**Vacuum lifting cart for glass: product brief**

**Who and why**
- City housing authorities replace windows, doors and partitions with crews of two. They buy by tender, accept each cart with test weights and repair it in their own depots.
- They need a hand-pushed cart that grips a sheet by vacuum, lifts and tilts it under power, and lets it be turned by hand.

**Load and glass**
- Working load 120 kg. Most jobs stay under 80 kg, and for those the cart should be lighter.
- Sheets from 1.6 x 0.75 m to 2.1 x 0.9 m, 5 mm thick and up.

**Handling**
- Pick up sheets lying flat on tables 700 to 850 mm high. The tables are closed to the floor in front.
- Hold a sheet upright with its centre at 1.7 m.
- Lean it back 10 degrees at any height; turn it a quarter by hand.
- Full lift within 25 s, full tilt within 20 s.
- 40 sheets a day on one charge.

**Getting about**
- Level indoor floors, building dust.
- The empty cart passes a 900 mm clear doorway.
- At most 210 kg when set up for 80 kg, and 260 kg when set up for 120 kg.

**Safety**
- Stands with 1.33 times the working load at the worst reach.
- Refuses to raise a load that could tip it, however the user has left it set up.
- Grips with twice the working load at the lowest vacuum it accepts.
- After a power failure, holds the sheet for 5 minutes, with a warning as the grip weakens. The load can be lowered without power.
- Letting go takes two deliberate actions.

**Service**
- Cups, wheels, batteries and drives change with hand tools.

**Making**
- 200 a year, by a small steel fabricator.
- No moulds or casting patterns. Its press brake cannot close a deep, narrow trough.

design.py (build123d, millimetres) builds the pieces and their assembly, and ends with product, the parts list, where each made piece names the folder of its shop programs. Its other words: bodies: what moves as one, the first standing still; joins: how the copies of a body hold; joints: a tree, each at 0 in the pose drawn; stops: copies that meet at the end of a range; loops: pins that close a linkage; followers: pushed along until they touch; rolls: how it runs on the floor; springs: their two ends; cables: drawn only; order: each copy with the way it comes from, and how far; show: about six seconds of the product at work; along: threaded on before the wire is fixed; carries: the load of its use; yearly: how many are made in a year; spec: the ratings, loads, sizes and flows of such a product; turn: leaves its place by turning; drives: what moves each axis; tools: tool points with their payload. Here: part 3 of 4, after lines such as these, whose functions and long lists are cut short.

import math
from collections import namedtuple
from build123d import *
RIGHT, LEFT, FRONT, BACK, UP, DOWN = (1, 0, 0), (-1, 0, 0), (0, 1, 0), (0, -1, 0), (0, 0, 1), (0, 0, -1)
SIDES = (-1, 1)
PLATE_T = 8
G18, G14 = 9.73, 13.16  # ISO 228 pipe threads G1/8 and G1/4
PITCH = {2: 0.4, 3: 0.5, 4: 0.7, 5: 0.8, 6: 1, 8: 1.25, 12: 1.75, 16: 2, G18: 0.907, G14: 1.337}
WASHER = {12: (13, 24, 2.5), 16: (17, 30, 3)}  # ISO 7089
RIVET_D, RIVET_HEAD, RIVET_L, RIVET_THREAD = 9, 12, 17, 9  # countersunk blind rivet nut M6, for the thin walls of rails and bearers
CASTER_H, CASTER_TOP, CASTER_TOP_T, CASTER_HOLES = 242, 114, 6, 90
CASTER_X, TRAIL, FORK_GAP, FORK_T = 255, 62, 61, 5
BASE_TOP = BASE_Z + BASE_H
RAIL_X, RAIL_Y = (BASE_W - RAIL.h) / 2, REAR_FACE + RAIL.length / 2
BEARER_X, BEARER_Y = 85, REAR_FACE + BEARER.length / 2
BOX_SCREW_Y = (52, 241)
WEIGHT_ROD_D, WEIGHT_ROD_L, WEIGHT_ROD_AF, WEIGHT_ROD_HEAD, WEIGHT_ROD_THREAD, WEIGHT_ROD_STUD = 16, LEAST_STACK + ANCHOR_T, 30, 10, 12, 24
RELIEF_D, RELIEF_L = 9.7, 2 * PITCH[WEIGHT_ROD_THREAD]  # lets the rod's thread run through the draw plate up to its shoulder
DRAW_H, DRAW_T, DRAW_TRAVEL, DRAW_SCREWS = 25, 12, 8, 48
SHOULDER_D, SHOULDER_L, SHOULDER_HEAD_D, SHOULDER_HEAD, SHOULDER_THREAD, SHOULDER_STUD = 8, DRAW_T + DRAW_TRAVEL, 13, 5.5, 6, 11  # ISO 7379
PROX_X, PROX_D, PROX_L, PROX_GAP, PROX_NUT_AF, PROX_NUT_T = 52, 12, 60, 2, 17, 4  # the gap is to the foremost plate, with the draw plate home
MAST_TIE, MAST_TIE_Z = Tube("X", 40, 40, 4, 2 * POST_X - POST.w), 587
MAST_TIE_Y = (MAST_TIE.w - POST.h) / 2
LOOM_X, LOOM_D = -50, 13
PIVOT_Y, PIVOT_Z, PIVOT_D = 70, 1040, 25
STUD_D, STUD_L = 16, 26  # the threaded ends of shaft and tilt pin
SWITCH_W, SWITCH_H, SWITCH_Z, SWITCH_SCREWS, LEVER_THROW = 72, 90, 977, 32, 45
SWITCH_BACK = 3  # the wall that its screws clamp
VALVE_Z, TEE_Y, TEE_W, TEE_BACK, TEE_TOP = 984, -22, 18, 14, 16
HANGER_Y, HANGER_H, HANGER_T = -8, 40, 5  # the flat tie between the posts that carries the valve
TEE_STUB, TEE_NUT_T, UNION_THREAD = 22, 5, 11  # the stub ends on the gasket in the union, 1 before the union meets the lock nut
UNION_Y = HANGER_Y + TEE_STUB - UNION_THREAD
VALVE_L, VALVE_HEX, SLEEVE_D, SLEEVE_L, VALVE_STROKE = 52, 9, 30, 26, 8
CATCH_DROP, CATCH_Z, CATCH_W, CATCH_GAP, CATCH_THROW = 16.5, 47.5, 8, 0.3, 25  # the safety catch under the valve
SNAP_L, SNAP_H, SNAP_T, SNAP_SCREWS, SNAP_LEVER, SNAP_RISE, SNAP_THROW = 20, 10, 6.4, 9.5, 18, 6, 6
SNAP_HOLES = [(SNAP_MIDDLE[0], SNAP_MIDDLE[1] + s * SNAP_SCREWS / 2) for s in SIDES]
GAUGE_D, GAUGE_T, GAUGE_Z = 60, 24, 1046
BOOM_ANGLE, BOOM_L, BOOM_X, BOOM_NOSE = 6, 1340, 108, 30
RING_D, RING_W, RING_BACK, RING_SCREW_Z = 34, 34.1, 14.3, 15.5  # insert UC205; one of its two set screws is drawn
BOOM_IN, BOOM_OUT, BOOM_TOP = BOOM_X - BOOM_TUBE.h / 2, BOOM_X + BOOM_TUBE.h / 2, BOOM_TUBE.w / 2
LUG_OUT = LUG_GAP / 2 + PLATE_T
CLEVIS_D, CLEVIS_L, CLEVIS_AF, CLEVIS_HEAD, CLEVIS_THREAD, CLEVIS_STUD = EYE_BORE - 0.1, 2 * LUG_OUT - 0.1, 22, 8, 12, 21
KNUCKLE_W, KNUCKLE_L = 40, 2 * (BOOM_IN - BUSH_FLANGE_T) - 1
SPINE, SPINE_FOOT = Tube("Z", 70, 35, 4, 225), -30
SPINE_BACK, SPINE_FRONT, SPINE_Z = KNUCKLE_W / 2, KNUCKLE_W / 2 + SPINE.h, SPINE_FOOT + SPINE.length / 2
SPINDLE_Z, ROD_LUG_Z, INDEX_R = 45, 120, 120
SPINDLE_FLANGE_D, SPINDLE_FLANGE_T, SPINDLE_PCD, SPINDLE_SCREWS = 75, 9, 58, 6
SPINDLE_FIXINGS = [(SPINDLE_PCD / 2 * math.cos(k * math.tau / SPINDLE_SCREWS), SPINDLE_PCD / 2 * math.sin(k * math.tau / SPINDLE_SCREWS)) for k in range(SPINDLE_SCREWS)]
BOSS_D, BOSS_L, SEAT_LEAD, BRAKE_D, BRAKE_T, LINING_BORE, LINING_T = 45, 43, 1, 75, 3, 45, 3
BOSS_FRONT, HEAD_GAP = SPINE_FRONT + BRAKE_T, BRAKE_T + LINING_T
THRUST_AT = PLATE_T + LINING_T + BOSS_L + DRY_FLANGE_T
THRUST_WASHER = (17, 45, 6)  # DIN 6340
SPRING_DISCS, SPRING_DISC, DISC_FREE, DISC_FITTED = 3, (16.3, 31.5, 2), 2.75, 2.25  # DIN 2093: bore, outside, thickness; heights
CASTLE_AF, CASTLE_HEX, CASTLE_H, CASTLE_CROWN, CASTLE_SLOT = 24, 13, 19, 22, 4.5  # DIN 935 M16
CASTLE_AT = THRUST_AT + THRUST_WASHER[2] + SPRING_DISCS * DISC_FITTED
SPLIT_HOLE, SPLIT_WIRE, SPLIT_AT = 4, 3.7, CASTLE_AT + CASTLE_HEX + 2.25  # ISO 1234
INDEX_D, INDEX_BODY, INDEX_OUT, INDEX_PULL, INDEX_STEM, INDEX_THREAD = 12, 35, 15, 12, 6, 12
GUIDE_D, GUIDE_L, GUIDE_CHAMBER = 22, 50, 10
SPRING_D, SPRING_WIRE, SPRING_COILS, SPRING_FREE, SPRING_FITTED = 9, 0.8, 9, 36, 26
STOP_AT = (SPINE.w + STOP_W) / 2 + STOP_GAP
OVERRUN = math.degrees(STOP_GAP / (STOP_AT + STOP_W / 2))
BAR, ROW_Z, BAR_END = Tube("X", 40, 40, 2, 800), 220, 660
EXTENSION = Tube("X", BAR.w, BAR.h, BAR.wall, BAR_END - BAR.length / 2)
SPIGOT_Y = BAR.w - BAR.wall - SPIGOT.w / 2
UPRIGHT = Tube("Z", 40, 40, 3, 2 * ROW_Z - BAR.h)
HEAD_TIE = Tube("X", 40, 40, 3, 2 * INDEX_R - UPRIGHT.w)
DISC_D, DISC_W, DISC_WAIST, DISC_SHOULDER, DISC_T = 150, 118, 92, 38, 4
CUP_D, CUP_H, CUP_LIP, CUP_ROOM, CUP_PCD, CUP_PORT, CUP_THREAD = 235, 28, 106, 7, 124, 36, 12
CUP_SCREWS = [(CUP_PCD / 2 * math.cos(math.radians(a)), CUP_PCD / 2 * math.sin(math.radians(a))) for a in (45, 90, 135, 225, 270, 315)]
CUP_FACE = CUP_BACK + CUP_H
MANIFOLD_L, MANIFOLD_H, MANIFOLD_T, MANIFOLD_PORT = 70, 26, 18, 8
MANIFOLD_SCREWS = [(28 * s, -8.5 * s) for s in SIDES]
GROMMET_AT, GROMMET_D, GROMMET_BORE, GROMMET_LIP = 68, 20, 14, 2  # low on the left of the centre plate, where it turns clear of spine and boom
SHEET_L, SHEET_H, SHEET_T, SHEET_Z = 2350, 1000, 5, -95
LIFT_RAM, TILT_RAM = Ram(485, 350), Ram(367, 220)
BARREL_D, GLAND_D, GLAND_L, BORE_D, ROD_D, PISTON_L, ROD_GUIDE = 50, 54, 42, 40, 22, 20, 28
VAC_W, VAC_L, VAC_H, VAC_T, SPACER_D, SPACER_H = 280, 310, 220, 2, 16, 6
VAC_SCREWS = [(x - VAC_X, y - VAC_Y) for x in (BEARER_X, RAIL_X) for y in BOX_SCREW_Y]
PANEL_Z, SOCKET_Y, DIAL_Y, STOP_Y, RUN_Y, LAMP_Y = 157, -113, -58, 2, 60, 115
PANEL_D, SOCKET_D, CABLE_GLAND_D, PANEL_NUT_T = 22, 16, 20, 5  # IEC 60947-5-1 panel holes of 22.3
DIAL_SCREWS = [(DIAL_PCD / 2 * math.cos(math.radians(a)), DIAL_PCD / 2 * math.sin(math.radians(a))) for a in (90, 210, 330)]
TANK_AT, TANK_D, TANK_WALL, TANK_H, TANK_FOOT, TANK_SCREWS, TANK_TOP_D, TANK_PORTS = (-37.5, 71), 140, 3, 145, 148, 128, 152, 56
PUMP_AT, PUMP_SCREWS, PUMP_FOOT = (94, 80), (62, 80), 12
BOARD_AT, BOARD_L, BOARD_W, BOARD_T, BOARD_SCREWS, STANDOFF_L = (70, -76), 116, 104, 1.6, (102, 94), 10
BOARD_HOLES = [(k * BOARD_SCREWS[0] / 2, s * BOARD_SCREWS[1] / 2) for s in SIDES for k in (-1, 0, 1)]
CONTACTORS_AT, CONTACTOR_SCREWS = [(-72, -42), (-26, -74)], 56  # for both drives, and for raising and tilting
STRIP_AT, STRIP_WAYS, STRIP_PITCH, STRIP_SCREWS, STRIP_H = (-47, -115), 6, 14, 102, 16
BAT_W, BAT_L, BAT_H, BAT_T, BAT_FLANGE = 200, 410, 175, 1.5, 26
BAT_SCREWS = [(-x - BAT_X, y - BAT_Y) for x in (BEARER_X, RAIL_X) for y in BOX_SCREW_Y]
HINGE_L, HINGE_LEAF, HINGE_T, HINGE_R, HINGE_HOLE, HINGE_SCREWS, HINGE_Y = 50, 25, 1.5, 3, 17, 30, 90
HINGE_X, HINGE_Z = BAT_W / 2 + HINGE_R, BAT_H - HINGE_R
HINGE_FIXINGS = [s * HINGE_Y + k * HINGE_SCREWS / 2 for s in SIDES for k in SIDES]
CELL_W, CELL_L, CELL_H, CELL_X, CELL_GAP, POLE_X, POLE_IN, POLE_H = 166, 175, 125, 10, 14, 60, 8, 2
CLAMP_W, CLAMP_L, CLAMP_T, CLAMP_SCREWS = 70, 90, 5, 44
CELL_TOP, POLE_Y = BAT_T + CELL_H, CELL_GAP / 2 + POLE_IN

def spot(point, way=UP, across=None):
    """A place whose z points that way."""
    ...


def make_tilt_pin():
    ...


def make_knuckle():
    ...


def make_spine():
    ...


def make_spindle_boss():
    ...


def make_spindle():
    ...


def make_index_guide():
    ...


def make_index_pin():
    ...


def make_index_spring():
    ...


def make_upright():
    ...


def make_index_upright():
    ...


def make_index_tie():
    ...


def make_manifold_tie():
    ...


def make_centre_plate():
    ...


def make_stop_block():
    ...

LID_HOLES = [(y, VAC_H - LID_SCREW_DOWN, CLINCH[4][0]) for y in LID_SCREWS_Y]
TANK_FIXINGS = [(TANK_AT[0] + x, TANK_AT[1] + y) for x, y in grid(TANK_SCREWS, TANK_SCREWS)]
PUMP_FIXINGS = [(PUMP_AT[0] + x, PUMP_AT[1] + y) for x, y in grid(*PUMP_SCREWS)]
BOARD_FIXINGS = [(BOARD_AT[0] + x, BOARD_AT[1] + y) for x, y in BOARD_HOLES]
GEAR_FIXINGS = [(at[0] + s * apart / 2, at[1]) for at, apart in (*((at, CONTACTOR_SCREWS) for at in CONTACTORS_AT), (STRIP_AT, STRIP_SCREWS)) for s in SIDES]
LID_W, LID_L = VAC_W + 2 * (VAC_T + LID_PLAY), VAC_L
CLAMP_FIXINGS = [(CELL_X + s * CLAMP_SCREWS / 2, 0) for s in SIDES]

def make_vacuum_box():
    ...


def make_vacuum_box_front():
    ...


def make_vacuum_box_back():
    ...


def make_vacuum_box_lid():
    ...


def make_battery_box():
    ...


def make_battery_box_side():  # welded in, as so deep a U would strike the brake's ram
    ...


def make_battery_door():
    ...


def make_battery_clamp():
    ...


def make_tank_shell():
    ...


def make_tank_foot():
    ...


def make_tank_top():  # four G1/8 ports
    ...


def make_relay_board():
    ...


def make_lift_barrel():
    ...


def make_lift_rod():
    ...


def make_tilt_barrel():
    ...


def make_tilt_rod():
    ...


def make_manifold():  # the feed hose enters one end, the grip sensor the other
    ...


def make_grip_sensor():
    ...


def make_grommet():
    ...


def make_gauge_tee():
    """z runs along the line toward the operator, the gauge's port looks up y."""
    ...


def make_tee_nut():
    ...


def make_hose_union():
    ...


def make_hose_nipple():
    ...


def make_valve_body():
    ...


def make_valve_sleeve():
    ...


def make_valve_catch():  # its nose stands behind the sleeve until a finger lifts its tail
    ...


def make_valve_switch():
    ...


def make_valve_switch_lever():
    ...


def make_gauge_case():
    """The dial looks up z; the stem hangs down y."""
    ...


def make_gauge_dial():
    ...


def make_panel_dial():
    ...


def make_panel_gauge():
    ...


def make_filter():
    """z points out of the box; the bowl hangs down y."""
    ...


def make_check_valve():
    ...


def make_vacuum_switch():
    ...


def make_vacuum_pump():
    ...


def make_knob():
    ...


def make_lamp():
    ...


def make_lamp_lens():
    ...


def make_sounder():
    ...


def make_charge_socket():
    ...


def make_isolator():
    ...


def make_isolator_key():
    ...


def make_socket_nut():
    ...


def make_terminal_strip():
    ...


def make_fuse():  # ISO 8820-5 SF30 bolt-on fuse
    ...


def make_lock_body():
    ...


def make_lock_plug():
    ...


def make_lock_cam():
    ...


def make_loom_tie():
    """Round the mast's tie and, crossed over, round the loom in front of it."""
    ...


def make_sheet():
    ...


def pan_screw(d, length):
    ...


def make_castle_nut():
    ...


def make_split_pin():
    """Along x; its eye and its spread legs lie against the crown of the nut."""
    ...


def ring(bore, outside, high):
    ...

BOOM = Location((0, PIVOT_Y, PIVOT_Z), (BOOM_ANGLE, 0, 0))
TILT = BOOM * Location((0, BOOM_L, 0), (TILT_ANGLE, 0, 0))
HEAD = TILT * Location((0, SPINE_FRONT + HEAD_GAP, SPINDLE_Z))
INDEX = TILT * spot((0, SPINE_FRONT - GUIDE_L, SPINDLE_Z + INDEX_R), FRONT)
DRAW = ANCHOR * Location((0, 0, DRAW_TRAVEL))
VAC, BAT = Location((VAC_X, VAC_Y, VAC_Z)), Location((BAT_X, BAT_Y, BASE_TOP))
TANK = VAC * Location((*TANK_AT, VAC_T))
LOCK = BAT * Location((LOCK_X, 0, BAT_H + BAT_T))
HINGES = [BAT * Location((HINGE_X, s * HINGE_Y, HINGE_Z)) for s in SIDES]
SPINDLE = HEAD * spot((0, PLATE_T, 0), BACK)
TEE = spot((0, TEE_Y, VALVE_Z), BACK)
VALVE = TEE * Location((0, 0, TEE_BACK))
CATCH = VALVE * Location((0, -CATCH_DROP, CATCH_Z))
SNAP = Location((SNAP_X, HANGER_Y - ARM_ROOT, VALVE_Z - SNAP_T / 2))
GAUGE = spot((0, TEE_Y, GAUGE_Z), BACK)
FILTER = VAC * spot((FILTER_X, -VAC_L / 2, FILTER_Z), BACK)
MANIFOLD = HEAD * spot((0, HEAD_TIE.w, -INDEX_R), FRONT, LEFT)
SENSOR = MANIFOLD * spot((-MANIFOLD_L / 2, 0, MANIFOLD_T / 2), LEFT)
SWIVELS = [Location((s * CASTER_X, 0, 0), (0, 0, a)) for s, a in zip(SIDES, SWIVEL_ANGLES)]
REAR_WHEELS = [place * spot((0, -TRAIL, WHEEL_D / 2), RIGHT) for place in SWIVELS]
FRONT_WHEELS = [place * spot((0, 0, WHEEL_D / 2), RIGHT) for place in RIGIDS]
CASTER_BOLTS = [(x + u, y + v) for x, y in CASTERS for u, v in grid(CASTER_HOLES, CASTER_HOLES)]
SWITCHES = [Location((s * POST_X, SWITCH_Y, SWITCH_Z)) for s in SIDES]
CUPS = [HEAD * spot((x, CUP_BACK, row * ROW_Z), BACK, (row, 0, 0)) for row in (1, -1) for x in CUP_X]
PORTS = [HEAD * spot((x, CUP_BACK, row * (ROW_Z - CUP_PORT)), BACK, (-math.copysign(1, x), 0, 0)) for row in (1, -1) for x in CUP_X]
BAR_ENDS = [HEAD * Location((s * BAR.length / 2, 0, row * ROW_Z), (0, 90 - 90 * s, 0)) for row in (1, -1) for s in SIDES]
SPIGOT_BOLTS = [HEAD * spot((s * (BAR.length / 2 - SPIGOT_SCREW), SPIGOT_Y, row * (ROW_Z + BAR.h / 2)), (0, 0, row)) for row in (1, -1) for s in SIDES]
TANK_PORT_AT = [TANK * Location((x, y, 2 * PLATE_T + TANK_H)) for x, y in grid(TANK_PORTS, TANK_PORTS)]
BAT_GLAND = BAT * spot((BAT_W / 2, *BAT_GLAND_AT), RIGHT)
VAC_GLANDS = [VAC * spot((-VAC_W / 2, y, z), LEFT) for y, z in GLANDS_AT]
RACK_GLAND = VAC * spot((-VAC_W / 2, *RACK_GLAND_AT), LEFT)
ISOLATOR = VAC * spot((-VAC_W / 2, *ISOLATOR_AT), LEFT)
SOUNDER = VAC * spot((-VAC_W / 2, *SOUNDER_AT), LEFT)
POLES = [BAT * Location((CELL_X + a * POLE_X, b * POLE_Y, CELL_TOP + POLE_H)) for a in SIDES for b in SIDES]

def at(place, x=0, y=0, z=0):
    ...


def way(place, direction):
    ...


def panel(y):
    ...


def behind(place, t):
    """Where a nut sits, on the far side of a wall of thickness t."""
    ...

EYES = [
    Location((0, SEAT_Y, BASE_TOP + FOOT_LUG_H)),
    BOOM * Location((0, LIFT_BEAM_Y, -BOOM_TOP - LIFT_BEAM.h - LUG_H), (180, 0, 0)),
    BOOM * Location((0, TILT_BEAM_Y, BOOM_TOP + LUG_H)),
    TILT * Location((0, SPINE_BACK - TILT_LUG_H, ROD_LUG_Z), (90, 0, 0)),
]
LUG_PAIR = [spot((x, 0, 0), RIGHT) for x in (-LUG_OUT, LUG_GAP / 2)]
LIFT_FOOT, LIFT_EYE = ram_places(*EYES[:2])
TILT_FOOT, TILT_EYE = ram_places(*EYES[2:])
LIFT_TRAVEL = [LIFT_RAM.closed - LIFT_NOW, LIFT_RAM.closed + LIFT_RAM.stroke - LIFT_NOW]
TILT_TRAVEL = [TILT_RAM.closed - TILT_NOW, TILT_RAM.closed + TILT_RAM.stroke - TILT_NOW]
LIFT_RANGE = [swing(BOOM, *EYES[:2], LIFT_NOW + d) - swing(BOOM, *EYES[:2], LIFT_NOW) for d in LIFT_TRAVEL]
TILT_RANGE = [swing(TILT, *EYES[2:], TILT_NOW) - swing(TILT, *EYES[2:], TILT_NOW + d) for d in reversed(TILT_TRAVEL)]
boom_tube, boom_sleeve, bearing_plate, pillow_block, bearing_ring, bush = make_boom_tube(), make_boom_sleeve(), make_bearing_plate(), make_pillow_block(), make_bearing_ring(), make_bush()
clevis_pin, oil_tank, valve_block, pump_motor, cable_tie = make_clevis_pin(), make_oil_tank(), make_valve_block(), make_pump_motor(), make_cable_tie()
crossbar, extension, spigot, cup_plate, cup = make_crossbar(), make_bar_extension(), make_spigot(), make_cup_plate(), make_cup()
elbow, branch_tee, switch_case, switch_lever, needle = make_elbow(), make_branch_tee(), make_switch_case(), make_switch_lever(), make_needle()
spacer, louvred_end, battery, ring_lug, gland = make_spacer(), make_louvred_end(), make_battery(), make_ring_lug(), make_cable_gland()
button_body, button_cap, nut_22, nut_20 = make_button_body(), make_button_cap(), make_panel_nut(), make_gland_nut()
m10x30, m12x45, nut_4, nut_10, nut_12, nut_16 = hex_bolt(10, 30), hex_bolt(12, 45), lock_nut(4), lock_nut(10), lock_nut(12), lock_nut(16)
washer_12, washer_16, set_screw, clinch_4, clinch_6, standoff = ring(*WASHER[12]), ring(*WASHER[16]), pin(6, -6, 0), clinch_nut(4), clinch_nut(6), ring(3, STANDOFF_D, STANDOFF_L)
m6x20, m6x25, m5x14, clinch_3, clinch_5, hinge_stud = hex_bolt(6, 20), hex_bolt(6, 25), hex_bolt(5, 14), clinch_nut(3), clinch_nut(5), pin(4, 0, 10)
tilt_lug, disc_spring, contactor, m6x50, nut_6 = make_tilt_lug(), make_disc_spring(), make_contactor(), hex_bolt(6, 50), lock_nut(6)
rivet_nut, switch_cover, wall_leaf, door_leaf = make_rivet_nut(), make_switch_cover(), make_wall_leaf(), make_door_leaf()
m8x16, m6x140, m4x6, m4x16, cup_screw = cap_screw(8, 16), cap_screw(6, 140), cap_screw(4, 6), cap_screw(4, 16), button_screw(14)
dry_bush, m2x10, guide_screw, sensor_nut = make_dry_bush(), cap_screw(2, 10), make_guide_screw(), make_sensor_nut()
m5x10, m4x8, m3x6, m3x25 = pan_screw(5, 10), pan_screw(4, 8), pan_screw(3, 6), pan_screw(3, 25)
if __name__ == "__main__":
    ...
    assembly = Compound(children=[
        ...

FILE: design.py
        *[eye * spot((LUG_OUT, 0, 0), RIGHT) * washer_12 for eye in EYES],  # Clevis washer
        *[eye * spot((LUG_OUT + WASHER[12][2], 0, 0), RIGHT) * nut_12 for eye in EYES],  # Clevis nut
        LIFT_FOOT * make_lift_barrel(),  # Lift barrel-1
        LIFT_EYE * make_lift_rod(),  # Lift rod-1
        LIFT_FOOT * oil_tank,  # Lift oil tank-1
        LIFT_FOOT * valve_block,  # Lift valve block-1
        LIFT_FOOT * pump_motor,  # Lift motor-1
        TILT_FOOT * make_tilt_barrel(),  # Tilt barrel-1
        TILT_EYE * make_tilt_rod(),  # Tilt rod-1
        TILT_FOOT * oil_tank,  # Tilt oil tank-1
        TILT_FOOT * valve_block,  # Tilt valve block-1
        TILT_FOOT * pump_motor,  # Tilt motor-1
        BOOM * spot((0, BOOM_L, 0), RIGHT) * make_tilt_pin(),  # Tilt pin-1
        *[BOOM * spot((s * BOOM_OUT, BOOM_L, 0), (s, 0, 0)) * washer_16 for s in SIDES],  # Tilt washer
        *[BOOM * spot((s * (BOOM_OUT + WASHER[16][2]), BOOM_L, 0), (s, 0, 0)) * nut_16 for s in SIDES],  # Tilt nut
        TILT * make_knuckle(),  # Knuckle-1
        TILT * Location((0, SPINE_BACK + SPINE.h / 2, SPINE_Z)) * make_spine(),  # Spine-1
        TILT * spot((0, BOSS_FRONT, SPINDLE_Z), BACK) * make_spindle_boss(),  # Spindle boss-1
        *[EYES[3] * place * tilt_lug for place in LUG_PAIR],  # Tilt lug
        *[TILT * spot((s * KNUCKLE_L / 2, 0, 0), (-s, 0, 0)) * bush for s in SIDES],  # Bush
        *[TILT * spot((0, y, SPINDLE_Z), inward) * dry_bush for y, inward in ((BOSS_FRONT - BOSS_L, FRONT), (BOSS_FRONT, BACK))],  # Spindle bush
        INDEX * make_index_guide(),  # Index guide-1
        INDEX * make_index_pin(),  # Index pin-1
        INDEX * Location((0, 0, GUIDE_L + INDEX_OUT - INDEX_BODY - SPRING_FITTED)) * make_index_spring(),  # Index spring-1
        INDEX * make_knob(),  # Index knob-1
        SPINDLE * make_centre_plate(),  # Centre plate-1
        SPINDLE * Location((-GROMMET_AT, -GROMMET_AT, 0)) * make_grommet(),  # Grommet-1
        SPINDLE * make_spindle(),  # Spindle-1
        *[SPINDLE * spot((x, y, -SPINDLE_FLANGE_T), DOWN) * m8x16 for x, y in SPINDLE_FIXINGS],  # Spindle screw
        SPINDLE * Location((0, 0, PLATE_T)) * ring(LINING_BORE, BRAKE_D, LINING_T),  # Brake lining-1
        SPINDLE * Location((0, 0, THRUST_AT)) * ring(*THRUST_WASHER),  # Spindle washer-1
        *[SPINDLE * Location((0, 0, THRUST_AT + THRUST_WASHER[2] + (k + k % 2) * DISC_FITTED), (180 * (k % 2), 0, 0)) * disc_spring for k in range(SPRING_DISCS)],  # Disc spring
        SPINDLE * Location((0, 0, CASTLE_AT)) * make_castle_nut(),  # Spindle nut-1
        SPINDLE * Location((0, 0, SPLIT_AT)) * make_split_pin(),  # Split pin-1
        HEAD * spot((-STOP_AT, 0, STOP_AT), BACK) * make_stop_block(),  # Stop block-1
        HEAD * Location((-INDEX_R, UPRIGHT.h / 2, 0)) * make_upright(),  # Upright-1
        HEAD * Location((INDEX_R, UPRIGHT.h / 2, 0)) * make_index_upright(),  # Index upright-1
        HEAD * Location((0, HEAD_TIE.w / 2, INDEX_R)) * make_index_tie(),  # Index tie-1
        HEAD * Location((0, HEAD_TIE.w / 2, -INDEX_R)) * make_manifold_tie(),  # Manifold tie-1
        *[HEAD * Location((0, BAR.w / 2, row * ROW_Z)) * crossbar for row in (1, -1)],  # Crossbar
        *[end * Location((EXTENSION.length / 2, BAR.w / 2, 0)) * extension for end in BAR_ENDS],  # Bar extension
        *[end * Location((0, SPIGOT_Y, 0)) * spigot for end in BAR_ENDS],  # Spigot
        *[place * m6x50 for place in SPIGOT_BOLTS],  # Spigot bolt
        *[behind(place, BAR.h) * nut_6 for place in SPIGOT_BOLTS],  # Spigot nut
        *[Location((s * x, y, BASE_TOP)) * rivet_nut for x in (RAIL_X, BEARER_X) for s in SIDES for y in BOX_SCREW_Y],  # Rivet nut
        Location((LOOM_X, MAST_TIE_Y, MAST_TIE_Z)) * make_loom_tie(),  # Loom tie-1
        *[place * cup_plate for place in CUPS],  # Cup plate
        *[place * cup for place in CUPS],  # Cup
        *[place * Location((x, y, DISC_T)) * cup_screw for place in CUPS for x, y in CUP_SCREWS],  # Cup screw
        *[PORTS[k] * elbow for k in (0, 3, 4, 7)],  # Cup elbow
        *[PORTS[k] * branch_tee for k in (1, 2, 5, 6)],  # Cup tee
        MANIFOLD * make_manifold(),  # Manifold-1
        *[MANIFOLD * Location((x, y, MANIFOLD_T)) * m3x25 for x, y in MANIFOLD_SCREWS],  # Manifold screw
        SENSOR * make_grip_sensor(),  # Grip sensor-1
        HEAD * spot((0, CUP_FACE + SHEET_T, SHEET_Z), BACK) * make_sheet(),  # Sheet-1
        *[place * switch_case for place in SWITCHES],  # Switch case
        *[place * Location((0, 0, SWITCH_H / 2 + 5)) * switch_lever for place in SWITCHES],  # Switch lever
        *[place * spot((s * SWITCH_SCREWS / 2, SWITCH_W / 2 - SWITCH_BACK, 0), BACK) * m5x10 for place in SWITCHES for s in SIDES],  # Switch screw
        *[place * spot((0, -SWITCH_W / 2, 0), BACK) * switch_cover for place in SWITCHES],  # Switch cover
        TEE * make_gauge_tee(),  # Gauge tee-1
        spot((0, HANGER_Y + HANGER_T, VALVE_Z), FRONT) * make_tee_nut(),  # Tee nut-1
        spot((0, UNION_Y, VALVE_Z), FRONT) * make_hose_union(),  # Hose union-1
        VALVE * make_valve_body(),  # Valve body-1
        VALVE * Location((0, 0, VALVE_HEX)) * make_valve_sleeve(),  # Valve sleeve-1
        CATCH * make_valve_catch(),  # Valve catch-1
        VALVE * Location((0, 0, VALVE_L)) * make_hose_nipple(),  # Hose nipple-1
        SNAP * make_valve_switch(),  # Valve switch-1
        SNAP * make_valve_switch_lever(),  # Valve switch lever-1
        *[SNAP * Location((x, y, SNAP_T)) * m2x10 for x, y in SNAP_HOLES],  # Valve switch screw
        GAUGE * make_gauge_case(),  # Gauge case-1
        GAUGE * Location((0, 0, GAUGE_T / 2 - 4)) * make_gauge_dial(),  # Gauge dial-1
        GAUGE * Location((0, 0, GAUGE_T / 2 - 3), (0, 0, 135)) * needle,  # Gauge needle-1
        *[VAC * Location((x, y, -SPACER_H)) * spacer for x, y in VAC_SCREWS],  # Spacer
        VAC * make_vacuum_box(),  # Vacuum box-1
        VAC * spot((0, VAC_T - VAC_L / 2, 0), BACK) * make_vacuum_box_back(),  # Vacuum box back-1
        VAC * spot((0, VAC_L / 2, 0), BACK) * make_vacuum_box_front(),  # Vacuum box front-1
        VAC * Location((0, 0, VAC_H)) * make_vacuum_box_lid(),  # Vacuum box lid-1
        *[VAC * spot((s * LID_W / 2, y, z), (s, 0, 0)) * m4x8 for s in SIDES for y, z, _ in LID_HOLES],  # Lid screw
        *[VAC * spot((s * (VAC_W / 2 - VAC_T), y, z), (-s, 0, 0)) * clinch_4 for s in SIDES for y, z, _ in LID_HOLES],  # Lid nut
        *[VAC * spot((x, y, 0), DOWN) * clinch_4 for x, y in PUMP_FIXINGS + GEAR_FIXINGS],  # Floor nut
        *[behind(panel(DIAL_Y) * Location((x, y, 0)), VAC_T) * clinch_3 for x, y in DIAL_SCREWS],  # Gauge nut
        *[VAC * Location((x, y, VAC_T)) * m6x25 for x, y in VAC_SCREWS],  # Box screw
        *[BAT * Location((x, y, BAT_T)) * m6x20 for x, y in BAT_SCREWS],  # Battery box screw
        TANK * make_tank_foot(),  # Tank foot-1
        TANK * Location((0, 0, PLATE_T)) * make_tank_shell(),  # Tank shell-1
        TANK * Location((0, 0, PLATE_T + TANK_H)) * make_tank_top(),  # Tank top-1
        *[VAC * Location((x, y, VAC_T + PLATE_T)) * m5x14 for x, y in TANK_FIXINGS],  # Tank screw
        *[VAC * spot((x, y, 0), DOWN) * clinch_5 for x, y in TANK_FIXINGS],  # Tank nut
        TANK_PORT_AT[0] * Rotation(0, 0, -90) * elbow,  # Tank elbow-1
        TANK_PORT_AT[1] * Rotation(0, 0, -90) * elbow,  # Tank elbow-2
        TANK_PORT_AT[2] * make_vacuum_switch(),  # Vacuum switch-1
        TANK_PORT_AT[3] * make_check_valve(),  # Check valve-1
        VAC * Location((*PUMP_AT, VAC_T)) * make_vacuum_pump(),  # Vacuum pump-1
        *[VAC * Location((x, y, VAC_T + PUMP_FOOT)) * m4x16 for x, y in PUMP_FIXINGS],  # Pump screw
        *[VAC * Location((x, y, 0)) * standoff for x, y in BOARD_FIXINGS],  # Standoff
        VAC * Location((*BOARD_AT, STANDOFF_L)) * make_relay_board(),  # Relay board-1
        *[VAC * Location((x, y, STANDOFF_L + BOARD_T)) * m3x6 for x, y in BOARD_FIXINGS],  # Board screw
        *[VAC * Location((x, y, VAC_T)) * contactor for x, y in CONTACTORS_AT],  # Contactor
        VAC * Location((*STRIP_AT, VAC_T)) * make_terminal_strip(),  # Terminal strip-1
        *[VAC * Location((x, y, VAC_T + 4)) * m4x8 for x, y in GEAR_FIXINGS],  # Gear screw
        panel(SOCKET_Y) * make_charge_socket(),  # Charge socket-1
        behind(panel(SOCKET_Y), VAC_T) * make_socket_nut(),  # Socket nut-1
        panel(DIAL_Y) * make_panel_gauge(),  # Panel gauge-1
        panel(DIAL_Y) * Location((0, 0, 3)) * make_panel_dial(),  # Panel dial-1
        panel(DIAL_Y) * Location((0, 0, 4), (0, 0, 135)) * needle,  # Panel needle-1
        *[panel(DIAL_Y) * Location((x, y, 2)) * m3x6 for x, y in DIAL_SCREWS],  # Gauge screw
        panel(STOP_Y) * button_body,  # Stop button-1
        panel(STOP_Y) * button_cap,  # Stop cap-1
        panel(RUN_Y) * button_body,  # Run button-1
        panel(RUN_Y) * button_cap,  # Run cap-1
        panel(LAMP_Y) * make_lamp(),  # Lamp-1
        panel(LAMP_Y) * make_lamp_lens(),  # Lamp lens-1
        ISOLATOR * make_isolator(),  # Isolator-1
        ISOLATOR * make_isolator_key(),  # Isolator key-1
        *[behind(place, VAC_T) * nut_22 for place in (panel(STOP_Y), panel(RUN_Y), panel(LAMP_Y), ISOLATOR)],  # Panel nut
        behind(LOCK, BAT_T) * nut_22,  # Panel nut-5
        SOUNDER * make_sounder(),  # Sounder-1
        behind(SOUNDER, VAC_T) * nut_22,  # Panel nut-6
        FILTER * make_filter(),  # Filter-1
        *[place * gland for place in (*VAC_GLANDS, BAT_GLAND)],  # Cable gland
        *[behind(place, VAC_T) * nut_20 for place in (*VAC_GLANDS, FILTER)],  # Gland nut
        behind(BAT_GLAND, BAT_T) * nut_20,  # Gland nut-6
        RACK_GLAND * gland,  # Cable gland-6
        behind(RACK_GLAND, VAC_T) * nut_20,  # Gland nut-7
        BAT * make_battery_box(),  # Battery box-1
        BAT * spot((BAT_W / 2 - BAT_T, 0, 0), RIGHT) * make_battery_box_side(),  # Battery box side-1
        *[BAT * spot((0, s * (BAT_L / 2 - BAT_T), 0), (0, s, 0), (-s, 0, 0)) * louvred_end for s in SIDES],  # Louvred end
        *[BAT * spot((x, y, 0), DOWN) * clinch_6 for x, y in CLAMP_FIXINGS],  # Clamp nut
        *[BAT * spot((BAT_W / 2 - BAT_T, y, HINGE_Z - HINGE_HOLE), LEFT) * clinch_4 for y in HINGE_FIXINGS],  # Door nut
        *[BAT * Location((CELL_X, s * (CELL_L + CELL_GAP) / 2, BAT_T), (0, 0, 90 + 90 * s)) * battery for s in SIDES],  # Battery
        BAT * Location((CELL_X, 0, CELL_TOP)) * make_battery_clamp(),  # Battery clamp-1
        *[BAT * Location((x, y, CELL_TOP + CLAMP_T)) * m6x140 for x, y in CLAMP_FIXINGS],  # Clamp screw
        POLES[0] * Location((0, POLE_Y, 0)) * make_fuse(),  # Fuse-1
        *[place * Rotation(0, 0, turn) * ring_lug for place, turn in zip(POLES[2:], (0, -90))],  # Ring lug
        *[place * Location((0, 0, 1)) * m5x10 for place in POLES],  # Pole screw
        BAT * Location((0, 0, BAT_H)) * make_battery_door(),  # Battery door-1
        *[place * wall_leaf for place in HINGES],  # Wall leaf
        *[place * door_leaf for place in HINGES],  # Door leaf
        *[BAT * spot((BAT_W / 2 + HINGE_T, y, HINGE_Z - HINGE_HOLE), RIGHT) * m4x6 for y in HINGE_FIXINGS],  # Door screw
        *[BAT * spot((HINGE_X - HINGE_HOLE, y, BAT_H + BAT_T), DOWN) * hinge_stud for y in HINGE_FIXINGS],  # Hinge stud
        *[BAT * spot((HINGE_X - HINGE_HOLE, y, BAT_H - HINGE_T), DOWN) * nut_4 for y in HINGE_FIXINGS],  # Hinge nut
        LOCK * make_lock_body(),  # Lock body-1
        LOCK * make_lock_plug(),  # Lock plug-1
        LOCK * make_lock_cam(),  # Lock cam-1
        LOCK * spot((0, 0, -14.2), DOWN) * pan_screw(4, 8),  # Cam screw-1
    ])


# ---------------------------------------------------------------- product

YELLOW, GREY, BLACK, ZINC, DARK = "#e8a000 paint", "#b9bbb6 paint", "black plastic", "zinc steel", "blackened steel"


def made(name, material="mild steel S235", finish=YELLOW):
    return {name: {"folder": name.lower().replace(" ", "_"), "material": material, "finish": finish}}


def bought(name, finish, material, grams, *threads):
    return {"bought": name, "finish": finish, "material": material, "grams": grams, **({"threads": list(threads)} if threads else {})}


def thread(male, d, start, end, pitch=None):
    start, end = (p if isinstance(p, tuple) else (0, 0, p) for p in (start, end))
    return {"male": male, "d": d, "pitch": pitch or PITCH[d], "from": start, "to": end}


def each(name, *numbers):
    """Copies of a piece: the first so many, or those of a list."""
    return [f"{name}-{k}" for k in (range(1, numbers[0] + 1) if len(numbers) == 1 else numbers)]


def put(copies, source=None, travel=60, place=Location()):
    step = {"put": [copies] if isinstance(copies, str) else copies}
    return {**step, "from": way(place, source), "travel": travel} if source else step


def group(name, *steps):
    return {"group": name, "steps": list(steps)}


def welds(*pairs):
    return [[a, b, "weld"] for a, others in pairs for b in others]


def hinge(name, on, moves, place, axis=RIGHT, **more):
    return {"name": name, "type": "hinge", "on": on, "moves": moves, "at": at(place), "axis": way(place, axis), **more}


def slide(name, on, moves, place, axis, travel, **more):
    return {**hinge(name, on, moves, place, axis, **more), "type": "slide", "range": travel}

def cylinder(name, kind, barrel_grams, rod_grams):
    return {
        f"{name} barrel": bought(kind, "black paint", "steel", barrel_grams),
        f"{name} rod": bought(kind, "chrome", "steel", rod_grams),
        f"{name} oil tank": bought(kind, "#55575a paint", "aluminium", 900),
        f"{name} valve block": bought(kind, "aluminium", "aluminium", 700),
        f"{name} motor": bought(kind, "#55575a paint", "steel", 2200),
    }


SWIVEL, RIGID = "swivel caster 200 x 50, polyurethane on iron, ball bearings, 300 kg", "rigid caster 200 x 50, polyurethane on iron, ball bearings, 300 kg, with pedal brake"
LIFT_UNIT, TILT_UNIT = (f"electro-hydraulic actuator 24 V 350 W, bore {BORE_D}, stroke {ram.stroke}, 10 kN, with lock and hand-lowering valves, relief valve set to {relief} kN" for ram, relief in ((LIFT_RAM, 7.3), (TILT_RAM, 7.2)))
PILLOW, DRUM = "pillow block bearing UCP205", "drum reversing switch 30 A, a feed for each direction, spring return to off, cord clamps inside"
SLIDE_VALVE, DIAL_60, DIAL_40 = "3/2 hand slide valve G1/4 with detents and a sprung safety catch", "vacuum gauge 60, G1/8", "panel vacuum gauge 40 with flange"
STOP_BUTTON, RUN_BUTTON = "latching stop button 22 mm, normally closed, 24 V 5 A", "latching push button 22 mm, 24 V 5 A"
MAIN_SWITCH, CAM_LOCK = "battery isolator switch 24 V 50 A with detents and an auxiliary contact", "quarter-turn lock 22 mm with detents"
SNAP_SWITCH = "subminiature snap switch with roller lever and lead, one make and one break contact, 30 V 1 A"
DOOR_HINGE = "friction hinge 50 x 50, 1.2 N m, with a stop at 90 degrees"
STRAP = {**bought("cable tie 4.8 x 300", "white plastic", "PA6", 2), "flexible": True}
PILOT_LAMP, TREAD = "LED pilot lamp 22 mm, green, 24 V 0.5 W", "#6e2f22 plastic"
SHEET_KG = 2.5e-6 * SHEET_L * SHEET_H * SHEET_T
PORT_THREAD, PANEL_THREAD = thread(True, G18, 0, -7), thread(True, PANEL_D, 0, -14, 1)
WELDED = ["Rear tube", "Front tube", "Rail", "Cylinder seat", "Box bearer", "Rack arm", "Rack stub", "Rack bar", "Rod anchor", "Caster plate", "Foot lug", "Post", "Mast tie", "Mast cap", "Valve hanger", "Switch arm", "Pivot cheek", "Handle",
          "Bearing plate", "Boom tube", "Boom sleeve", "Boom tie", "Lift beam", "Tilt beam", "Lug", "Knuckle", "Spine", "Tilt lug", "Spindle boss", "Index guide",
          "Centre plate", "Stop block", "Upright", "Index upright", "Index tie", "Manifold tie", "Crossbar", "Bar extension", "Spigot", "Cup plate", "Tank foot", "Tank shell", "Tank top"]
STANDARD = {
    "ISO4017 M10x30": ["Caster bolt"], "ISO4017 M12x45": ["Bearing bolt"], "ISO4017 M6x20": ["Battery box screw"], "ISO4017 M6x50": ["Spigot bolt"], "ISO4026 M6x6": ["Set screw"],
    "ISO10511 M4": ["Hinge nut"], "ISO7040 M6": ["Spigot nut"], "ISO7040 M10": ["Caster nut"], "ISO7040 M12": ["Bearing nut", "Clevis nut"], "ISO7040 M16": ["Pivot nut", "Tilt nut"],
    "ISO7089 M12": ["Bearing washer", "Clevis washer"], "ISO7089 M16": ["Pivot washer", "Tilt washer"],
    "ISO4762 M8x16": ["Spindle screw"], "ISO4017 M6x25": ["Box screw"], "ISO4762 M6x140": ["Clamp screw"], "ISO4017 M5x14": ["Tank screw"],
    "ISO7045 M3x25": ["Manifold screw"], "ISO4762 M4x6": ["Door screw"], "STUD M4x10": ["Hinge stud"], "ISO4762 M4x16": ["Pump screw"], "ISO4762 M2x10": ["Valve switch screw"],
    "ISO7045 M5x10": ["Pole screw", "Switch screw", "Flag screw"], "ISO7045 M4x8": ["Lid screw", "Gear screw", "Cam screw"], "ISO7045 M3x6": ["Board screw", "Gauge screw"],
    "CLINCH M6": ["Clamp nut"], "CLINCH M5": ["Tank nut"], "CLINCH M4": ["Door nut", "Lid nut", "Floor nut"], "CLINCH M3": ["Gauge nut"], "STANDOFF M3x10": ["Standoff"],
}

pieces = {name: piece for plain in WELDED for name, piece in made(plain).items()}
for name in ("Vacuum box", "Vacuum box back", "Vacuum box front", "Vacuum box lid"):
    pieces |= made(name, "steel DC01")
for name in ("Battery box", "Battery box side", "Louvred end", "Battery door"):
    pieces |= made(name, "steel DC01", GREY)
for name in ("Pivot shaft", "Tilt pin", "Clevis pin", "Index pin", "Weight rod"):
    pieces |= made(name, "steel C45", ZINC)
pieces |= made("Centre plate", "structural steel S355")
pieces |= made("Weight plate")
pieces |= made("Draw plate", finish=ZINC) | made("Draw spring", "stainless steel 304", "stainless steel")
pieces |= made("Spindle", "alloy steel 42CrMo4", ZINC) | made("Bush", "phosphor bronze", "bronze") | made("Spacer", "aluminium 6061-T6", "aluminium")
pieces |= made("Index spring", "stainless steel 304", "stainless steel") | made("Battery clamp", finish=ZINC) | made("Relay board", "FR4", "green")
pieces["Clevis pin"]["threads"] = [thread(True, CLEVIS_THREAD, CLEVIS_L, CLEVIS_L + CLEVIS_STUD)]
pieces["Weight rod"]["threads"] = [thread(True, WEIGHT_ROD_THREAD, WEIGHT_ROD_L + RELIEF_L, WEIGHT_ROD_L + WEIGHT_ROD_STUD)]
pieces["Draw plate"]["threads"] = [thread(False, WEIGHT_ROD_THREAD, 0, DRAW_T)]
pieces |= {name: {"bought": kind} for kind, names in STANDARD.items() for name in names}
for name in ("Tilt washer", "Tilt nut", "Clevis washer", "Clevis nut"):
    pieces[name]["finish"] = DARK
pieces |= cylinder("Lift", LIFT_UNIT, 4200, 1500) | cylinder("Tilt", TILT_UNIT, 3000, 1000)
pieces |= {
    "Cup screw": {"bought": "ISO7380 M6x14", "finish": DARK},
    "Spindle washer": bought("hardened washer DIN 6340, {} x {} x {}".format(*THRUST_WASHER), DARK, "steel", 64),
    "Disc spring": bought("disc spring DIN 2093, {1} x {0} x {2}, {3} high when free".format(*SPRING_DISC, DISC_FREE), DARK, "spring steel", 9),
    "Spindle bush": bought("flanged wrapped bush ISO 3547, 30 x 34 x 16, PTFE lined, runs dry", "tin", "steel and PTFE", 30),
    "Brake lining": bought(f"friction lining ring {BRAKE_D} x {LINING_BORE} x {LINING_T}, moulded, friction 0.4 on dry steel", "#4a4038 plastic", "bakelite", 16),
    "Load pin": bought("load pin 16 x 58, 10 kN, with amplifier, 24 V, two PNP limit outputs of 200 mA, off delay 0.2 s", "stainless steel", "stainless steel", 160, thread(True, CLEVIS_THREAD, CLEVIS_L, CLEVIS_L + CLEVIS_STUD)),
    "Rack sensor": bought("inductive sensor M12 x 1, flush, range 4 mm, IP67, 10 to 30 V, PNP make output of 200 mA", "nickel", "brass", 30, thread(True, PROX_D, 0, PROX_L, 1)),
    "Sensor nut": bought("sensor nut M12 x 1, serrated", "nickel", "brass", 4, thread(False, PROX_D, 0, PROX_NUT_T, 1)),
    "Guide screw": bought(f"shoulder screw ISO 7379, {SHOULDER_D} x {SHOULDER_L}, M{SHOULDER_THREAD}, with thread lock", DARK, "steel", 15, thread(True, SHOULDER_THREAD, -SHOULDER_L, -SHOULDER_L - SHOULDER_STUD)),
    "Spindle nut": bought("castle nut DIN 935, M16", DARK, "steel", 39, thread(False, STUD_D, 0, CASTLE_HEX)),
    "Split pin": {**bought("split pin ISO 1234, 4 x 32", ZINC, "steel", 3), "set": True},
    "Swivel top": bought(SWIVEL, "#7d7348 paint", "steel", 900),
    "Swivel fork": bought(SWIVEL, "#56522f paint", "steel", 1000),
    "Rear axle": bought(SWIVEL, ZINC, "steel", 200),
    "Rear wheel": bought(SWIVEL, "black paint", "cast iron", 2400),
    "Rear tread": bought(SWIVEL, TREAD, "polyurethane", 480),
    "Rigid fork": bought(RIGID, "#2a2c30 paint", "steel", 1500),
    "Front axle": bought(RIGID, ZINC, "steel", 200),
    "Front wheel": bought(RIGID, "black paint", "cast iron", 2400),
    "Front tread": bought(RIGID, TREAD, "polyurethane", 480),
    "Grip": bought("rubber hand grip 22 x 112", "black rubber", "rubber", 45),
    "Pillow block": bought(PILLOW, "#4a4632 paint", "cast iron", 700),
    "Bearing ring": bought(PILLOW, "steel", "bearing steel", 110, thread(False, 6, (0, -RING_D / 2, RING_SCREW_Z), (0, -PIVOT_D / 2, RING_SCREW_Z))),
    "Rivet nut": bought("countersunk blind rivet nut M6, 9 x 17, grip 3 to 6", ZINC, "steel", 4, thread(False, 6, RIVET_THREAD - RIVET_L, -RIVET_L)),
    "Grommet": bought("rubber grommet for a hole of 20 in plate of 8, bore 14", "black rubber", "rubber", 4),
    "Wall leaf": bought(DOOR_HINGE, ZINC, "steel", 20),
    "Door leaf": bought(DOOR_HINGE, ZINC, "steel", 16),
    "Cable tie": STRAP, "Uncut cable tie": STRAP, "Loom tie": STRAP,
    "Index knob": bought("ball knob DIN 319, 32, M6", "#c81e14 plastic", "bakelite", 22, thread(False, INDEX_STEM, 0, -INDEX_THREAD - 2)),
    "Cup": bought("vacuum cup 235, red silicone on an aluminium core, 115 kg in shear", "#c8141e plastic", "aluminium and silicone", 1000,
                  *(thread(False, 6, (x, y, 0), (x, y, -CUP_THREAD)) for x, y in CUP_SCREWS), thread(False, G18, (0, -CUP_PORT, 0), (0, -CUP_PORT, -10))),
    "Cup elbow": bought("swivel push-in elbow G1/8 x 8", "nickel", "brass", 18, PORT_THREAD),
    "Tank elbow": bought("swivel push-in elbow G1/8 x 8", "nickel", "brass", 18, PORT_THREAD),
    "Cup tee": bought("swivel push-in branch tee G1/8 x 8", "nickel", "brass", 24, PORT_THREAD),
    "Manifold": bought("push-in manifold, five ways of 8 and a G1/8 port", BLACK, "PBT", 40, thread(False, G18, (-MANIFOLD_L / 2, 0, MANIFOLD_T / 2), (9 - MANIFOLD_L / 2, 0, MANIFOLD_T / 2))),
    "Grip sensor": bought("electronic vacuum sensor G1/8, 24 V, PNP output of 125 mA, on from -60 kPa", BLACK, "PBT", 25, PORT_THREAD),
    "Sheet": {**bought("black glass sheet 2350 x 1000 x 5", "#0c0b0a paint", "glass", round(1000 * SHEET_KG)), "prop": True},
    "Switch case": bought(DRUM, "#7f8792 paint", "steel", 480),
    "Switch cover": bought(DRUM, "#7f8792 paint", "steel", 40),
    "Switch lever": bought(DRUM, BLACK, "bakelite", 30),
    "Gauge tee": bought("bulkhead tee G1/4 with G1/8 branch", "brass", "brass", 85, thread(True, G14, TEE_Y - HANGER_Y, TEE_Y - HANGER_Y - TEE_STUB), thread(False, G14, TEE_BACK, TEE_BACK - 9), thread(False, G18, (0, TEE_TOP, 0), (0, TEE_TOP - 9, 0))),
    "Tee nut": bought("lock nut G1/4", "nickel", "brass", 5, thread(False, G14, 0, TEE_NUT_T)),
    "Hose union": bought("female push-in fitting G1/4 x 8 with a gasket at the thread's floor", "nickel", "brass", 24, thread(False, G14, 0, UNION_THREAD)),
    "Hose nipple": bought("push-in fitting G1/4 x 12", "nickel", "brass", 26, thread(True, G14, 0, -8)),
    "Valve body": bought(SLIDE_VALVE, "nickel", "brass", 70, thread(True, G14, 0, -8), thread(False, G14, VALVE_L, VALVE_L - 9)),
    "Valve sleeve": bought(SLIDE_VALVE, "#1660a8 paint", "aluminium", 30),
    "Valve catch": bought(SLIDE_VALVE, "nickel", "steel", 7),
    "Valve switch": bought(SNAP_SWITCH, BLACK, "PBT", 4),
    "Valve switch lever": bought(SNAP_SWITCH, "stainless steel", "stainless steel", 0.5),
    "Gauge case": bought(DIAL_60, "chrome", "stainless steel", 110, thread(True, G18, (0, VALVE_Z + TEE_TOP - GAUGE_Z, 0), (0, VALVE_Z + TEE_TOP - GAUGE_Z - 8, 0))),
    "Gauge dial": bought(DIAL_60, "white paint", "aluminium", 6),
    "Gauge needle": bought(DIAL_60, "black paint", "aluminium", 0.2),
    "Panel gauge": bought(DIAL_40, "chrome", "stainless steel", 80),
    "Panel dial": bought(DIAL_40, "white paint", "aluminium", 4),
    "Panel needle": bought(DIAL_40, "black paint", "aluminium", 0.2),
    "Filter": bought("bulkhead vacuum filter with bowl, push-in 12 and 8", "aluminium", "aluminium", 110, thread(True, CABLE_GLAND_D, 0, -14, 1.5)),
    "Check valve": bought("check valve G1/8 x 8", "nickel", "brass", 28, PORT_THREAD),
    "Vacuum switch": bought("vacuum switch G1/8, 24 V 3 A, closes at -65 kPa and opens at -75 kPa", "brass", "brass", 70, PORT_THREAD),
    "Vacuum pump": bought("diaphragm vacuum pump 24 V 60 W, 40 l/min, -85 kPa, on rubber feet", "#303236 paint", "aluminium", 1100),
    "Contactor": bought("sealed DC contactor 50 A, coil 24 V 4 W", BLACK, "PBT", 190),
    "Terminal strip": bought("barrier terminal strip, six ways, 45 A", BLACK, "bakelite", 95),
    "Charge socket": bought("charging socket GX16, two female contacts, 24 V 5 A", "nickel", "zinc", 12, thread(True, SOCKET_D, 0, -12, 1)),
    "Stop button": bought(STOP_BUTTON, "chrome", "zinc", 40, PANEL_THREAD),
    "Stop cap": bought(STOP_BUTTON, "#c81e14 plastic", "PC", 3),
    "Run button": bought(RUN_BUTTON, "chrome", "zinc", 40, PANEL_THREAD),
    "Run cap": bought(RUN_BUTTON, "#12402a plastic", "PC", 3),
    "Lamp": bought(PILOT_LAMP, "chrome", "zinc", 22, PANEL_THREAD),
    "Lamp lens": bought(PILOT_LAMP, "#28f070 plastic", "PC", 4),
    "Sounder": bought("panel sounder 22 mm with flashing red LED, 6 to 28 V 30 mA, 95 dB(A) at 1 m on 9 V", "#5a1410 plastic", "PC", 30, PANEL_THREAD),
    "Isolator": bought(MAIN_SWITCH, BLACK, "PA6-GF30", 60, PANEL_THREAD),
    "Isolator key": bought(MAIN_SWITCH, "#c81e14 plastic", "PA6", 6),
    "Panel nut": bought("panel nut M22 x 1", BLACK, "PA6", 2, thread(False, PANEL_D, 0, PANEL_NUT_T, 1)),
    "Socket nut": bought("panel nut M16 x 1", "nickel", "brass", 6, thread(False, SOCKET_D, 0, PANEL_NUT_T, 1)),
    "Gland nut": bought("gland lock nut M20 x 1.5", BLACK, "PA6", 2, thread(False, CABLE_GLAND_D, 0, PANEL_NUT_T, 1.5)),
    "Cable gland": bought("cable gland M20 x 1.5, 7 to 13", BLACK, "PA6", 9, thread(True, CABLE_GLAND_D, 0, -9, 1.5)),
    "Battery": bought("sealed lead-acid battery 12 V 28 Ah, 166 x 175 x 125", BLACK, "ABS", 9200,
                      *(thread(False, 5, (s * POLE_X, CELL_L / 2 - POLE_IN, CELL_H + POLE_H), (s * POLE_X, CELL_L / 2 - POLE_IN, CELL_H + POLE_H - 11)) for s in SIDES)),
    "Fuse": bought("bolt-on fuse SF30, 32 V 40 A", "tin", "copper", 4),
    "Ring lug": bought("ring terminal M5, 6 mm2", "tin", "copper", 3),
    "Lock body": bought(CAM_LOCK, "#cfd0cc paint", "zinc", 35, thread(True, PANEL_D, 0, -12, 1)),
    "Lock plug": bought(CAM_LOCK, "#cfd0cc paint", "zinc", 18, thread(False, 4, -14, -4)),
    "Lock cam": bought("cranked cam for a quarter-turn lock", ZINC, "steel", 15),
}

LIFT_CASE, TILT_CASE = ([f"{name} {part}-1" for part in ("barrel", "oil tank", "valve block", "motor")] for name in ("Lift", "Tilt"))
BOOM_STRAPS = ["Uncut cable tie-1", *each("Cable tie", 2)]
bodies = {
    "frame": ["Rear tube-1"],
    "boom": [*each("Boom tube", 2), *each("Boom sleeve", 2), *each("Bearing plate", 2), "Boom tie-1", "Lift beam-1", "Tilt beam-1", *each("Lug", 4), *each("Pillow block", 2), *each("Bearing bolt", 4), *each("Bearing washer", 4), *each("Bearing nut", 4),
             *BOOM_STRAPS, *each("Clevis pin", 2), *each("Clevis washer", 2, 3), *each("Clevis nut", 2, 3), "Tilt pin-1", *each("Tilt washer", 2), *each("Tilt nut", 2)],
    "tilt bracket": ["Knuckle-1", "Spine-1", "Spindle boss-1", "Index guide-1", "Index spring-1", *each("Tilt lug", 2), *each("Bush", 2), *each("Spindle bush", 2), "Clevis pin-3", "Clevis washer-4", "Clevis nut-4"],
    "head": ["Centre plate-1", "Spindle-1", *each("Spindle screw", SPINDLE_SCREWS), "Brake lining-1", "Spindle washer-1", *each("Disc spring", SPRING_DISCS), "Spindle nut-1", "Split pin-1", "Stop block-1", "Upright-1", "Index upright-1", "Index tie-1", "Manifold tie-1", *each("Crossbar", 2), *each("Bar extension", 4),
             *each("Spigot", 4), *each("Spigot bolt", 4), *each("Spigot nut", 4), *each("Cup plate", 8), *each("Cup", 8), *each("Cup screw", 48), *each("Cup elbow", 4), *each("Cup tee", 4), "Manifold-1", *each("Manifold screw", 2),
             "Grip sensor-1", "Grommet-1", "Sheet-1"],
    "index pin": ["Index pin-1", "Index knob-1"],
    "draw plate": ["Draw plate-1", "Weight rod-1", "Rack sensor-1", *each("Sensor nut", 2)],
    "lift barrel": LIFT_CASE, "lift rod": ["Lift rod-1"], "tilt barrel": TILT_CASE, "tilt rod": ["Tilt rod-1"],
    "tilt lever": ["Switch lever-1"], "lift lever": ["Switch lever-2"], "valve sleeve": ["Valve sleeve-1"], "valve catch": ["Valve catch-1"], "valve switch lever": ["Valve switch lever-1"],
    "isolator key": ["Isolator key-1"], "lock": ["Lock plug-1", "Lock cam-1", "Cam screw-1"],
    "door": ["Battery door-1", *each("Door leaf", 2), *each("Hinge stud", 4), *each("Hinge nut", 4), "Lock body-1", "Panel nut-5"],
}
HANDS = ((1, "left"), (2, "right"))
for k, hand in HANDS:
    bodies[f"{hand} fork"] = [f"Swivel fork-{k}", f"Rear axle-{k}"]
    bodies[f"{hand} rear wheel"] = [f"Rear wheel-{k}", f"Rear tread-{k}"]
    bodies[f"{hand} front wheel"] = [f"Front wheel-{k}", f"Front tread-{k}"]

FLOOR_INSERTS = each("Standoff", len(BOARD_HOLES)) + each("Tank nut", 4) + each("Floor nut", len(PUMP_FIXINGS + GEAR_FIXINGS))
CLINCHED = {
    "Battery box-1": each("Clamp nut", 2), "Battery box side-1": each("Door nut", 4), "Battery door-1": each("Hinge stud", 4),
    "Vacuum box-1": FLOOR_INSERTS + each("Gauge nut", 3) + each("Lid nut", 4),
}

# The frames are MIG welded, the spigots plug welded, the boxes TIG welded. Sawn ends are deburred and stay open.
# Screws that have no lock nut, and the index knob, are set with medium threadlocker; the bronze bushes and the pins are greased,
# the spindle and its brake stay dry and free of paint. The lining is bonded to the centre plate with epoxy.
# Pipe threads are made up with pipe sealant. The spindle nut is run up until the disc springs are 1.5 shorter, then pinned.
# With its sleeve at "release", the valve is slid along the hanger's slot until its switch clicks, and 0.5 on; then the tee's nut is tightened.
# The rod anchor is welded along its ends and in the tube's corner, flush with the tube's rear face; the seams inside the rack are ground flush.
joins = [
    *welds(("Rear tube-1", [*each("Rail", 2), *each("Box bearer", 2), *each("Rack arm", 2), "Rod anchor-1", *each("Post", 2), *each("Caster plate", 2)]),
           ("Front tube-1", [*each("Rail", 2), *each("Caster plate", 3, 4)]),
           ("Cylinder seat-1", [*each("Rail", 2), *each("Box bearer", 2), *each("Foot lug", 2)]),
           ("Rack bar-1", each("Rack arm", 2)), ("Mast tie-1", each("Post", 2)), ("Mast cap-1", each("Post", 2)), ("Valve hanger-1", [*each("Post", 2), "Switch arm-1"]),
           *((f"Rack arm-{k}", [f"Rack stub-{k}"]) for k in (1, 2)), *((f"Pivot cheek-{k}", [f"Post-{k}", f"Handle-{k}"]) for k in (1, 2)),
           *((f"Boom tube-{k}", [f"Bearing plate-{k}", f"Boom sleeve-{k}", "Boom tie-1", "Lift beam-1", "Tilt beam-1"]) for k in (1, 2)),
           ("Lift beam-1", each("Lug", 2)), ("Tilt beam-1", each("Lug", 3, 4)),
           ("Spine-1", ["Knuckle-1", "Spindle boss-1", "Index guide-1", *each("Tilt lug", 2)]),
           *((upright, ["Centre plate-1", "Index tie-1", "Manifold tie-1", *each("Crossbar", 2)]) for upright in ("Upright-1", "Index upright-1")),
           ("Centre plate-1", ["Index tie-1", "Manifold tie-1", "Stop block-1"]), ("Crossbar-1", each("Cup plate", 2, 3)), ("Crossbar-2", each("Cup plate", 6, 7)),
           *((f"Bar extension-{k}", [f"Spigot-{k}", f"Cup plate-{n}"]) for k, n in enumerate((1, 4, 5, 8), 1)),
           ("Tank shell-1", ["Tank foot-1", "Tank top-1"]), ("Vacuum box-1", ["Vacuum box back-1", "Vacuum box front-1"]), ("Battery box-1", [*each("Louvred end", 2), "Battery box side-1"]),
           ("Battery box side-1", each("Louvred end", 2))),
    *([bush, seat, "press"] for bush, seat in zip(each("Bush", 2) + each("Spindle bush", 2), ["Knuckle-1"] * 2 + ["Spindle boss-1"] * 2)),
    ["Brake lining-1", "Centre plate-1", "glue"],
    *([f"Grip-{k}", f"Handle-{k}", "press"] for k in (1, 2)),
    ["Panel needle-1", "Panel gauge-1", "press"], ["Lamp lens-1", "Lamp-1", "press"],  # each pair comes as one bought unit
    *([insert, sheet, "press"] for sheet, inserts in CLINCHED.items() for insert in inserts),
    *([nut, tube, "crimp"] for nut, tube in zip(each("Rivet nut", 8), each("Rail", 1, 1, 2, 2) + each("Box bearer", 1, 1, 2, 2))),
    *([tie, "Boom tube-2", "tie"] for tie in BOOM_STRAPS), ["Loom tie-1", "Mast tie-1", "tie"],
]

TURN_RANGE = [-OVERRUN, 90 + OVERRUN]
joints = [
    hinge("lift", "frame", "boom", BOOM, range=LIFT_RANGE, holds_by=["Lift barrel-1", "Lift rod-1"]),
    hinge("lift foot", "frame", "lift barrel", LIFT_FOOT),
    slide("lift ram", "lift barrel", "lift rod", LIFT_EYE, FRONT, LIFT_TRAVEL),
    hinge("tilt", "boom", "tilt bracket", TILT, range=TILT_RANGE, holds_by=["Tilt barrel-1", "Tilt rod-1"]),
    hinge("tilt foot", "boom", "tilt barrel", TILT_FOOT),
    slide("tilt ram", "tilt barrel", "tilt rod", TILT_EYE, FRONT, TILT_TRAVEL),
    slide("index", "tilt bracket", "index pin", INDEX, DOWN, [0, INDEX_PULL]),
    hinge("turn", "tilt bracket", "head", HEAD, BACK, range=TURN_RANGE, after={"index": INDEX_PULL}, holds_by=["Index pin-1", "Index tie-1"]),
    # The springs in the drum switches bring their levers back to off; they keep no other setting
    *(hinge(f"{name} switch", "frame", f"{name} lever", place, UP, range=[-LEVER_THROW, LEVER_THROW], holds_by=[f"Switch case-{k}", f"Switch lever-{k}"]) for k, (name, place) in enumerate(zip(("tilt", "lift"), SWITCHES), 1)),
    # Letting go of the sheet takes two actions: the catch is pressed, then the sleeve drawn back. The catch's spring is inside it
    hinge("valve catch", "frame", "valve catch", CATCH, LEFT, range=[0, CATCH_THROW], holds_by=["Valve body-1", "Valve catch-1"]),
    slide("valve", "frame", "valve sleeve", VALVE, UP, [0, VALVE_STROKE], after={"valve catch": CATCH_THROW}, holds_by=["Valve body-1", "Valve sleeve-1"]),
    hinge("valve switch", "frame", "valve switch lever", SNAP, DOWN, range=[0, SNAP_THROW]),  # its spring is inside it
    slide("draw", "frame", "draw plate", DRAW, DOWN, [0, DRAW_TRAVEL]),
    hinge("isolator", "frame", "isolator key", ISOLATOR, UP, range=[0, 90], holds_by=["Isolator-1", "Isolator key-1"]),
    hinge("door", "frame", "door", HINGES[0], FRONT, range=[0, 90], after={"lock": 90}, holds_by=["Wall leaf-1", "Door leaf-1"]),
    hinge("lock", "door", "lock", LOCK, UP, range=[0, 90], holds_by=["Lock body-1", "Lock plug-1"]),
]
for k, hand in HANDS:
    joints += [
        hinge(f"{hand} swivel", "frame", f"{hand} fork", SWIVELS[k - 1], UP),
        hinge(f"{hand} rear wheel", f"{hand} fork", f"{hand} rear wheel", REAR_WHEELS[k - 1], UP),
        hinge(f"{hand} front wheel", "frame", f"{hand} front wheel", FRONT_WHEELS[k - 1], UP),
    ]


def clevis(k):
    return [put(f"Clevis pin-{k - 1}" if k > 1 else "Load pin-1", LEFT, 90), put(f"Clevis washer-{k}", RIGHT, 30), put(f"Clevis nut-{k}", RIGHT, 30)]


def both_ends(washer, nut):
    return [put(f"{name}-{k}", (s, 0, 0), 35) for k, s in zip((1, 2), SIDES) for name in (washer, nut)]


def through_wall(copies, nut, place, travel=50):
    return [put(copies, UP, travel, place), put(nut, DOWN, 45, place)]


# Hoses and wires are laid before lid and door go on, and the fuse is bolted in last; they have no steps here
order = [
    # The base and mast are welded in a jig, then painted.
    put("Rear tube-1"), put(each("Rail", 2), FRONT), put("Cylinder seat-1", UP, 80), put("Front tube-1", FRONT), put(each("Box bearer", 2), UP), put(each("Foot lug", 2), UP),
    put(each("Rack arm", 2), BACK), put("Rack bar-1", BACK), put(each("Rack stub", 2), DOWN), put("Rod anchor-1", DOWN), put(each("Caster plate", 4), DOWN),
    put(each("Post", 2), UP), put("Mast tie-1", BACK), put("Valve hanger-1", BACK), put("Switch arm-1", BACK), put("Mast cap-1", UP),
    put("Pivot cheek-1", LEFT), put("Pivot cheek-2", RIGHT), put("Handle-1", LEFT), put("Handle-2", RIGHT),
    *(put([f"{part}-{k}" for part in ("Swivel top", "Swivel fork", "Rear axle", "Rear wheel", "Rear tread")], DOWN) for k in (1, 2)),
    *(put([f"{part}-{k}" for part in ("Rigid fork", "Front axle", "Front wheel", "Front tread")], DOWN) for k in (1, 2)),
    *({"put": [f"Caster bolt-{k}" for k, (x, _) in enumerate(CASTER_BOLTS, 1) if x == s * CASTER_X + u * CASTER_HOLES / 2], "path": [[0, 0, -34 if s == u else -60], [40 * u, 0, 0]]} for s in SIDES for u in SIDES),
    put(each("Caster nut", 16), UP, 25),
    *(put([f"Switch case-{k}", f"Switch lever-{k}"], BACK) for k in (1, 2)), put(each("Switch screw", 4), BACK, 90), put(each("Switch cover", 2), BACK, 20),
    put(each("Rivet nut", 8), UP, 25),
    # The counterweight's lock
    group("draw plate", put("Rack sensor-1"), put("Sensor nut-1", BACK, 35), put("Draw plate-1", FRONT, 50), put("Sensor nut-2", FRONT, 35), put(each("Guide screw", 2), FRONT, 35)),
    put("Draw spring-1", FRONT, 35), put("@draw plate", FRONT, 40), put("Weight rod-1", FRONT, 30),
    # The boom
    group("boom", put("Boom tie-1"), put("Boom tube-1", LEFT), put("Boom tube-2", RIGHT), put("Tilt beam-1", UP, 80, BOOM), put("Lift beam-1", DOWN, 60, BOOM),
          put(each("Boom sleeve", 2), FRONT, 50, BOOM), put(each("Bearing plate", 2), BACK, 60, BOOM), put(each("Lug", 2), DOWN, 60, BOOM), put(each("Lug", 3, 4), UP, 60, BOOM),
          *(put([f"Pillow block-{k}", f"Bearing ring-{k}"], BACK, 60, BOOM) for k in (1, 2)),
          put(each("Bearing bolt", 4), FRONT, 55, BOOM), put(each("Bearing washer", 4), BACK, 30, BOOM), put(each("Bearing nut", 4), BACK, 30, BOOM)),
    put("@boom", FRONT, 120), put("Pivot shaft-1", RIGHT, 350), *both_ends("Pivot washer", "Pivot nut"), put(each("Set screw", 2), UP, 30),
    put([*LIFT_CASE, "Lift rod-1"], BACK, 60), *clevis(1), put("Flag screw-1", LEFT, 15), *clevis(2), put([*TILT_CASE, "Tilt rod-1"], UP, 80, TILT_FOOT), *clevis(3),
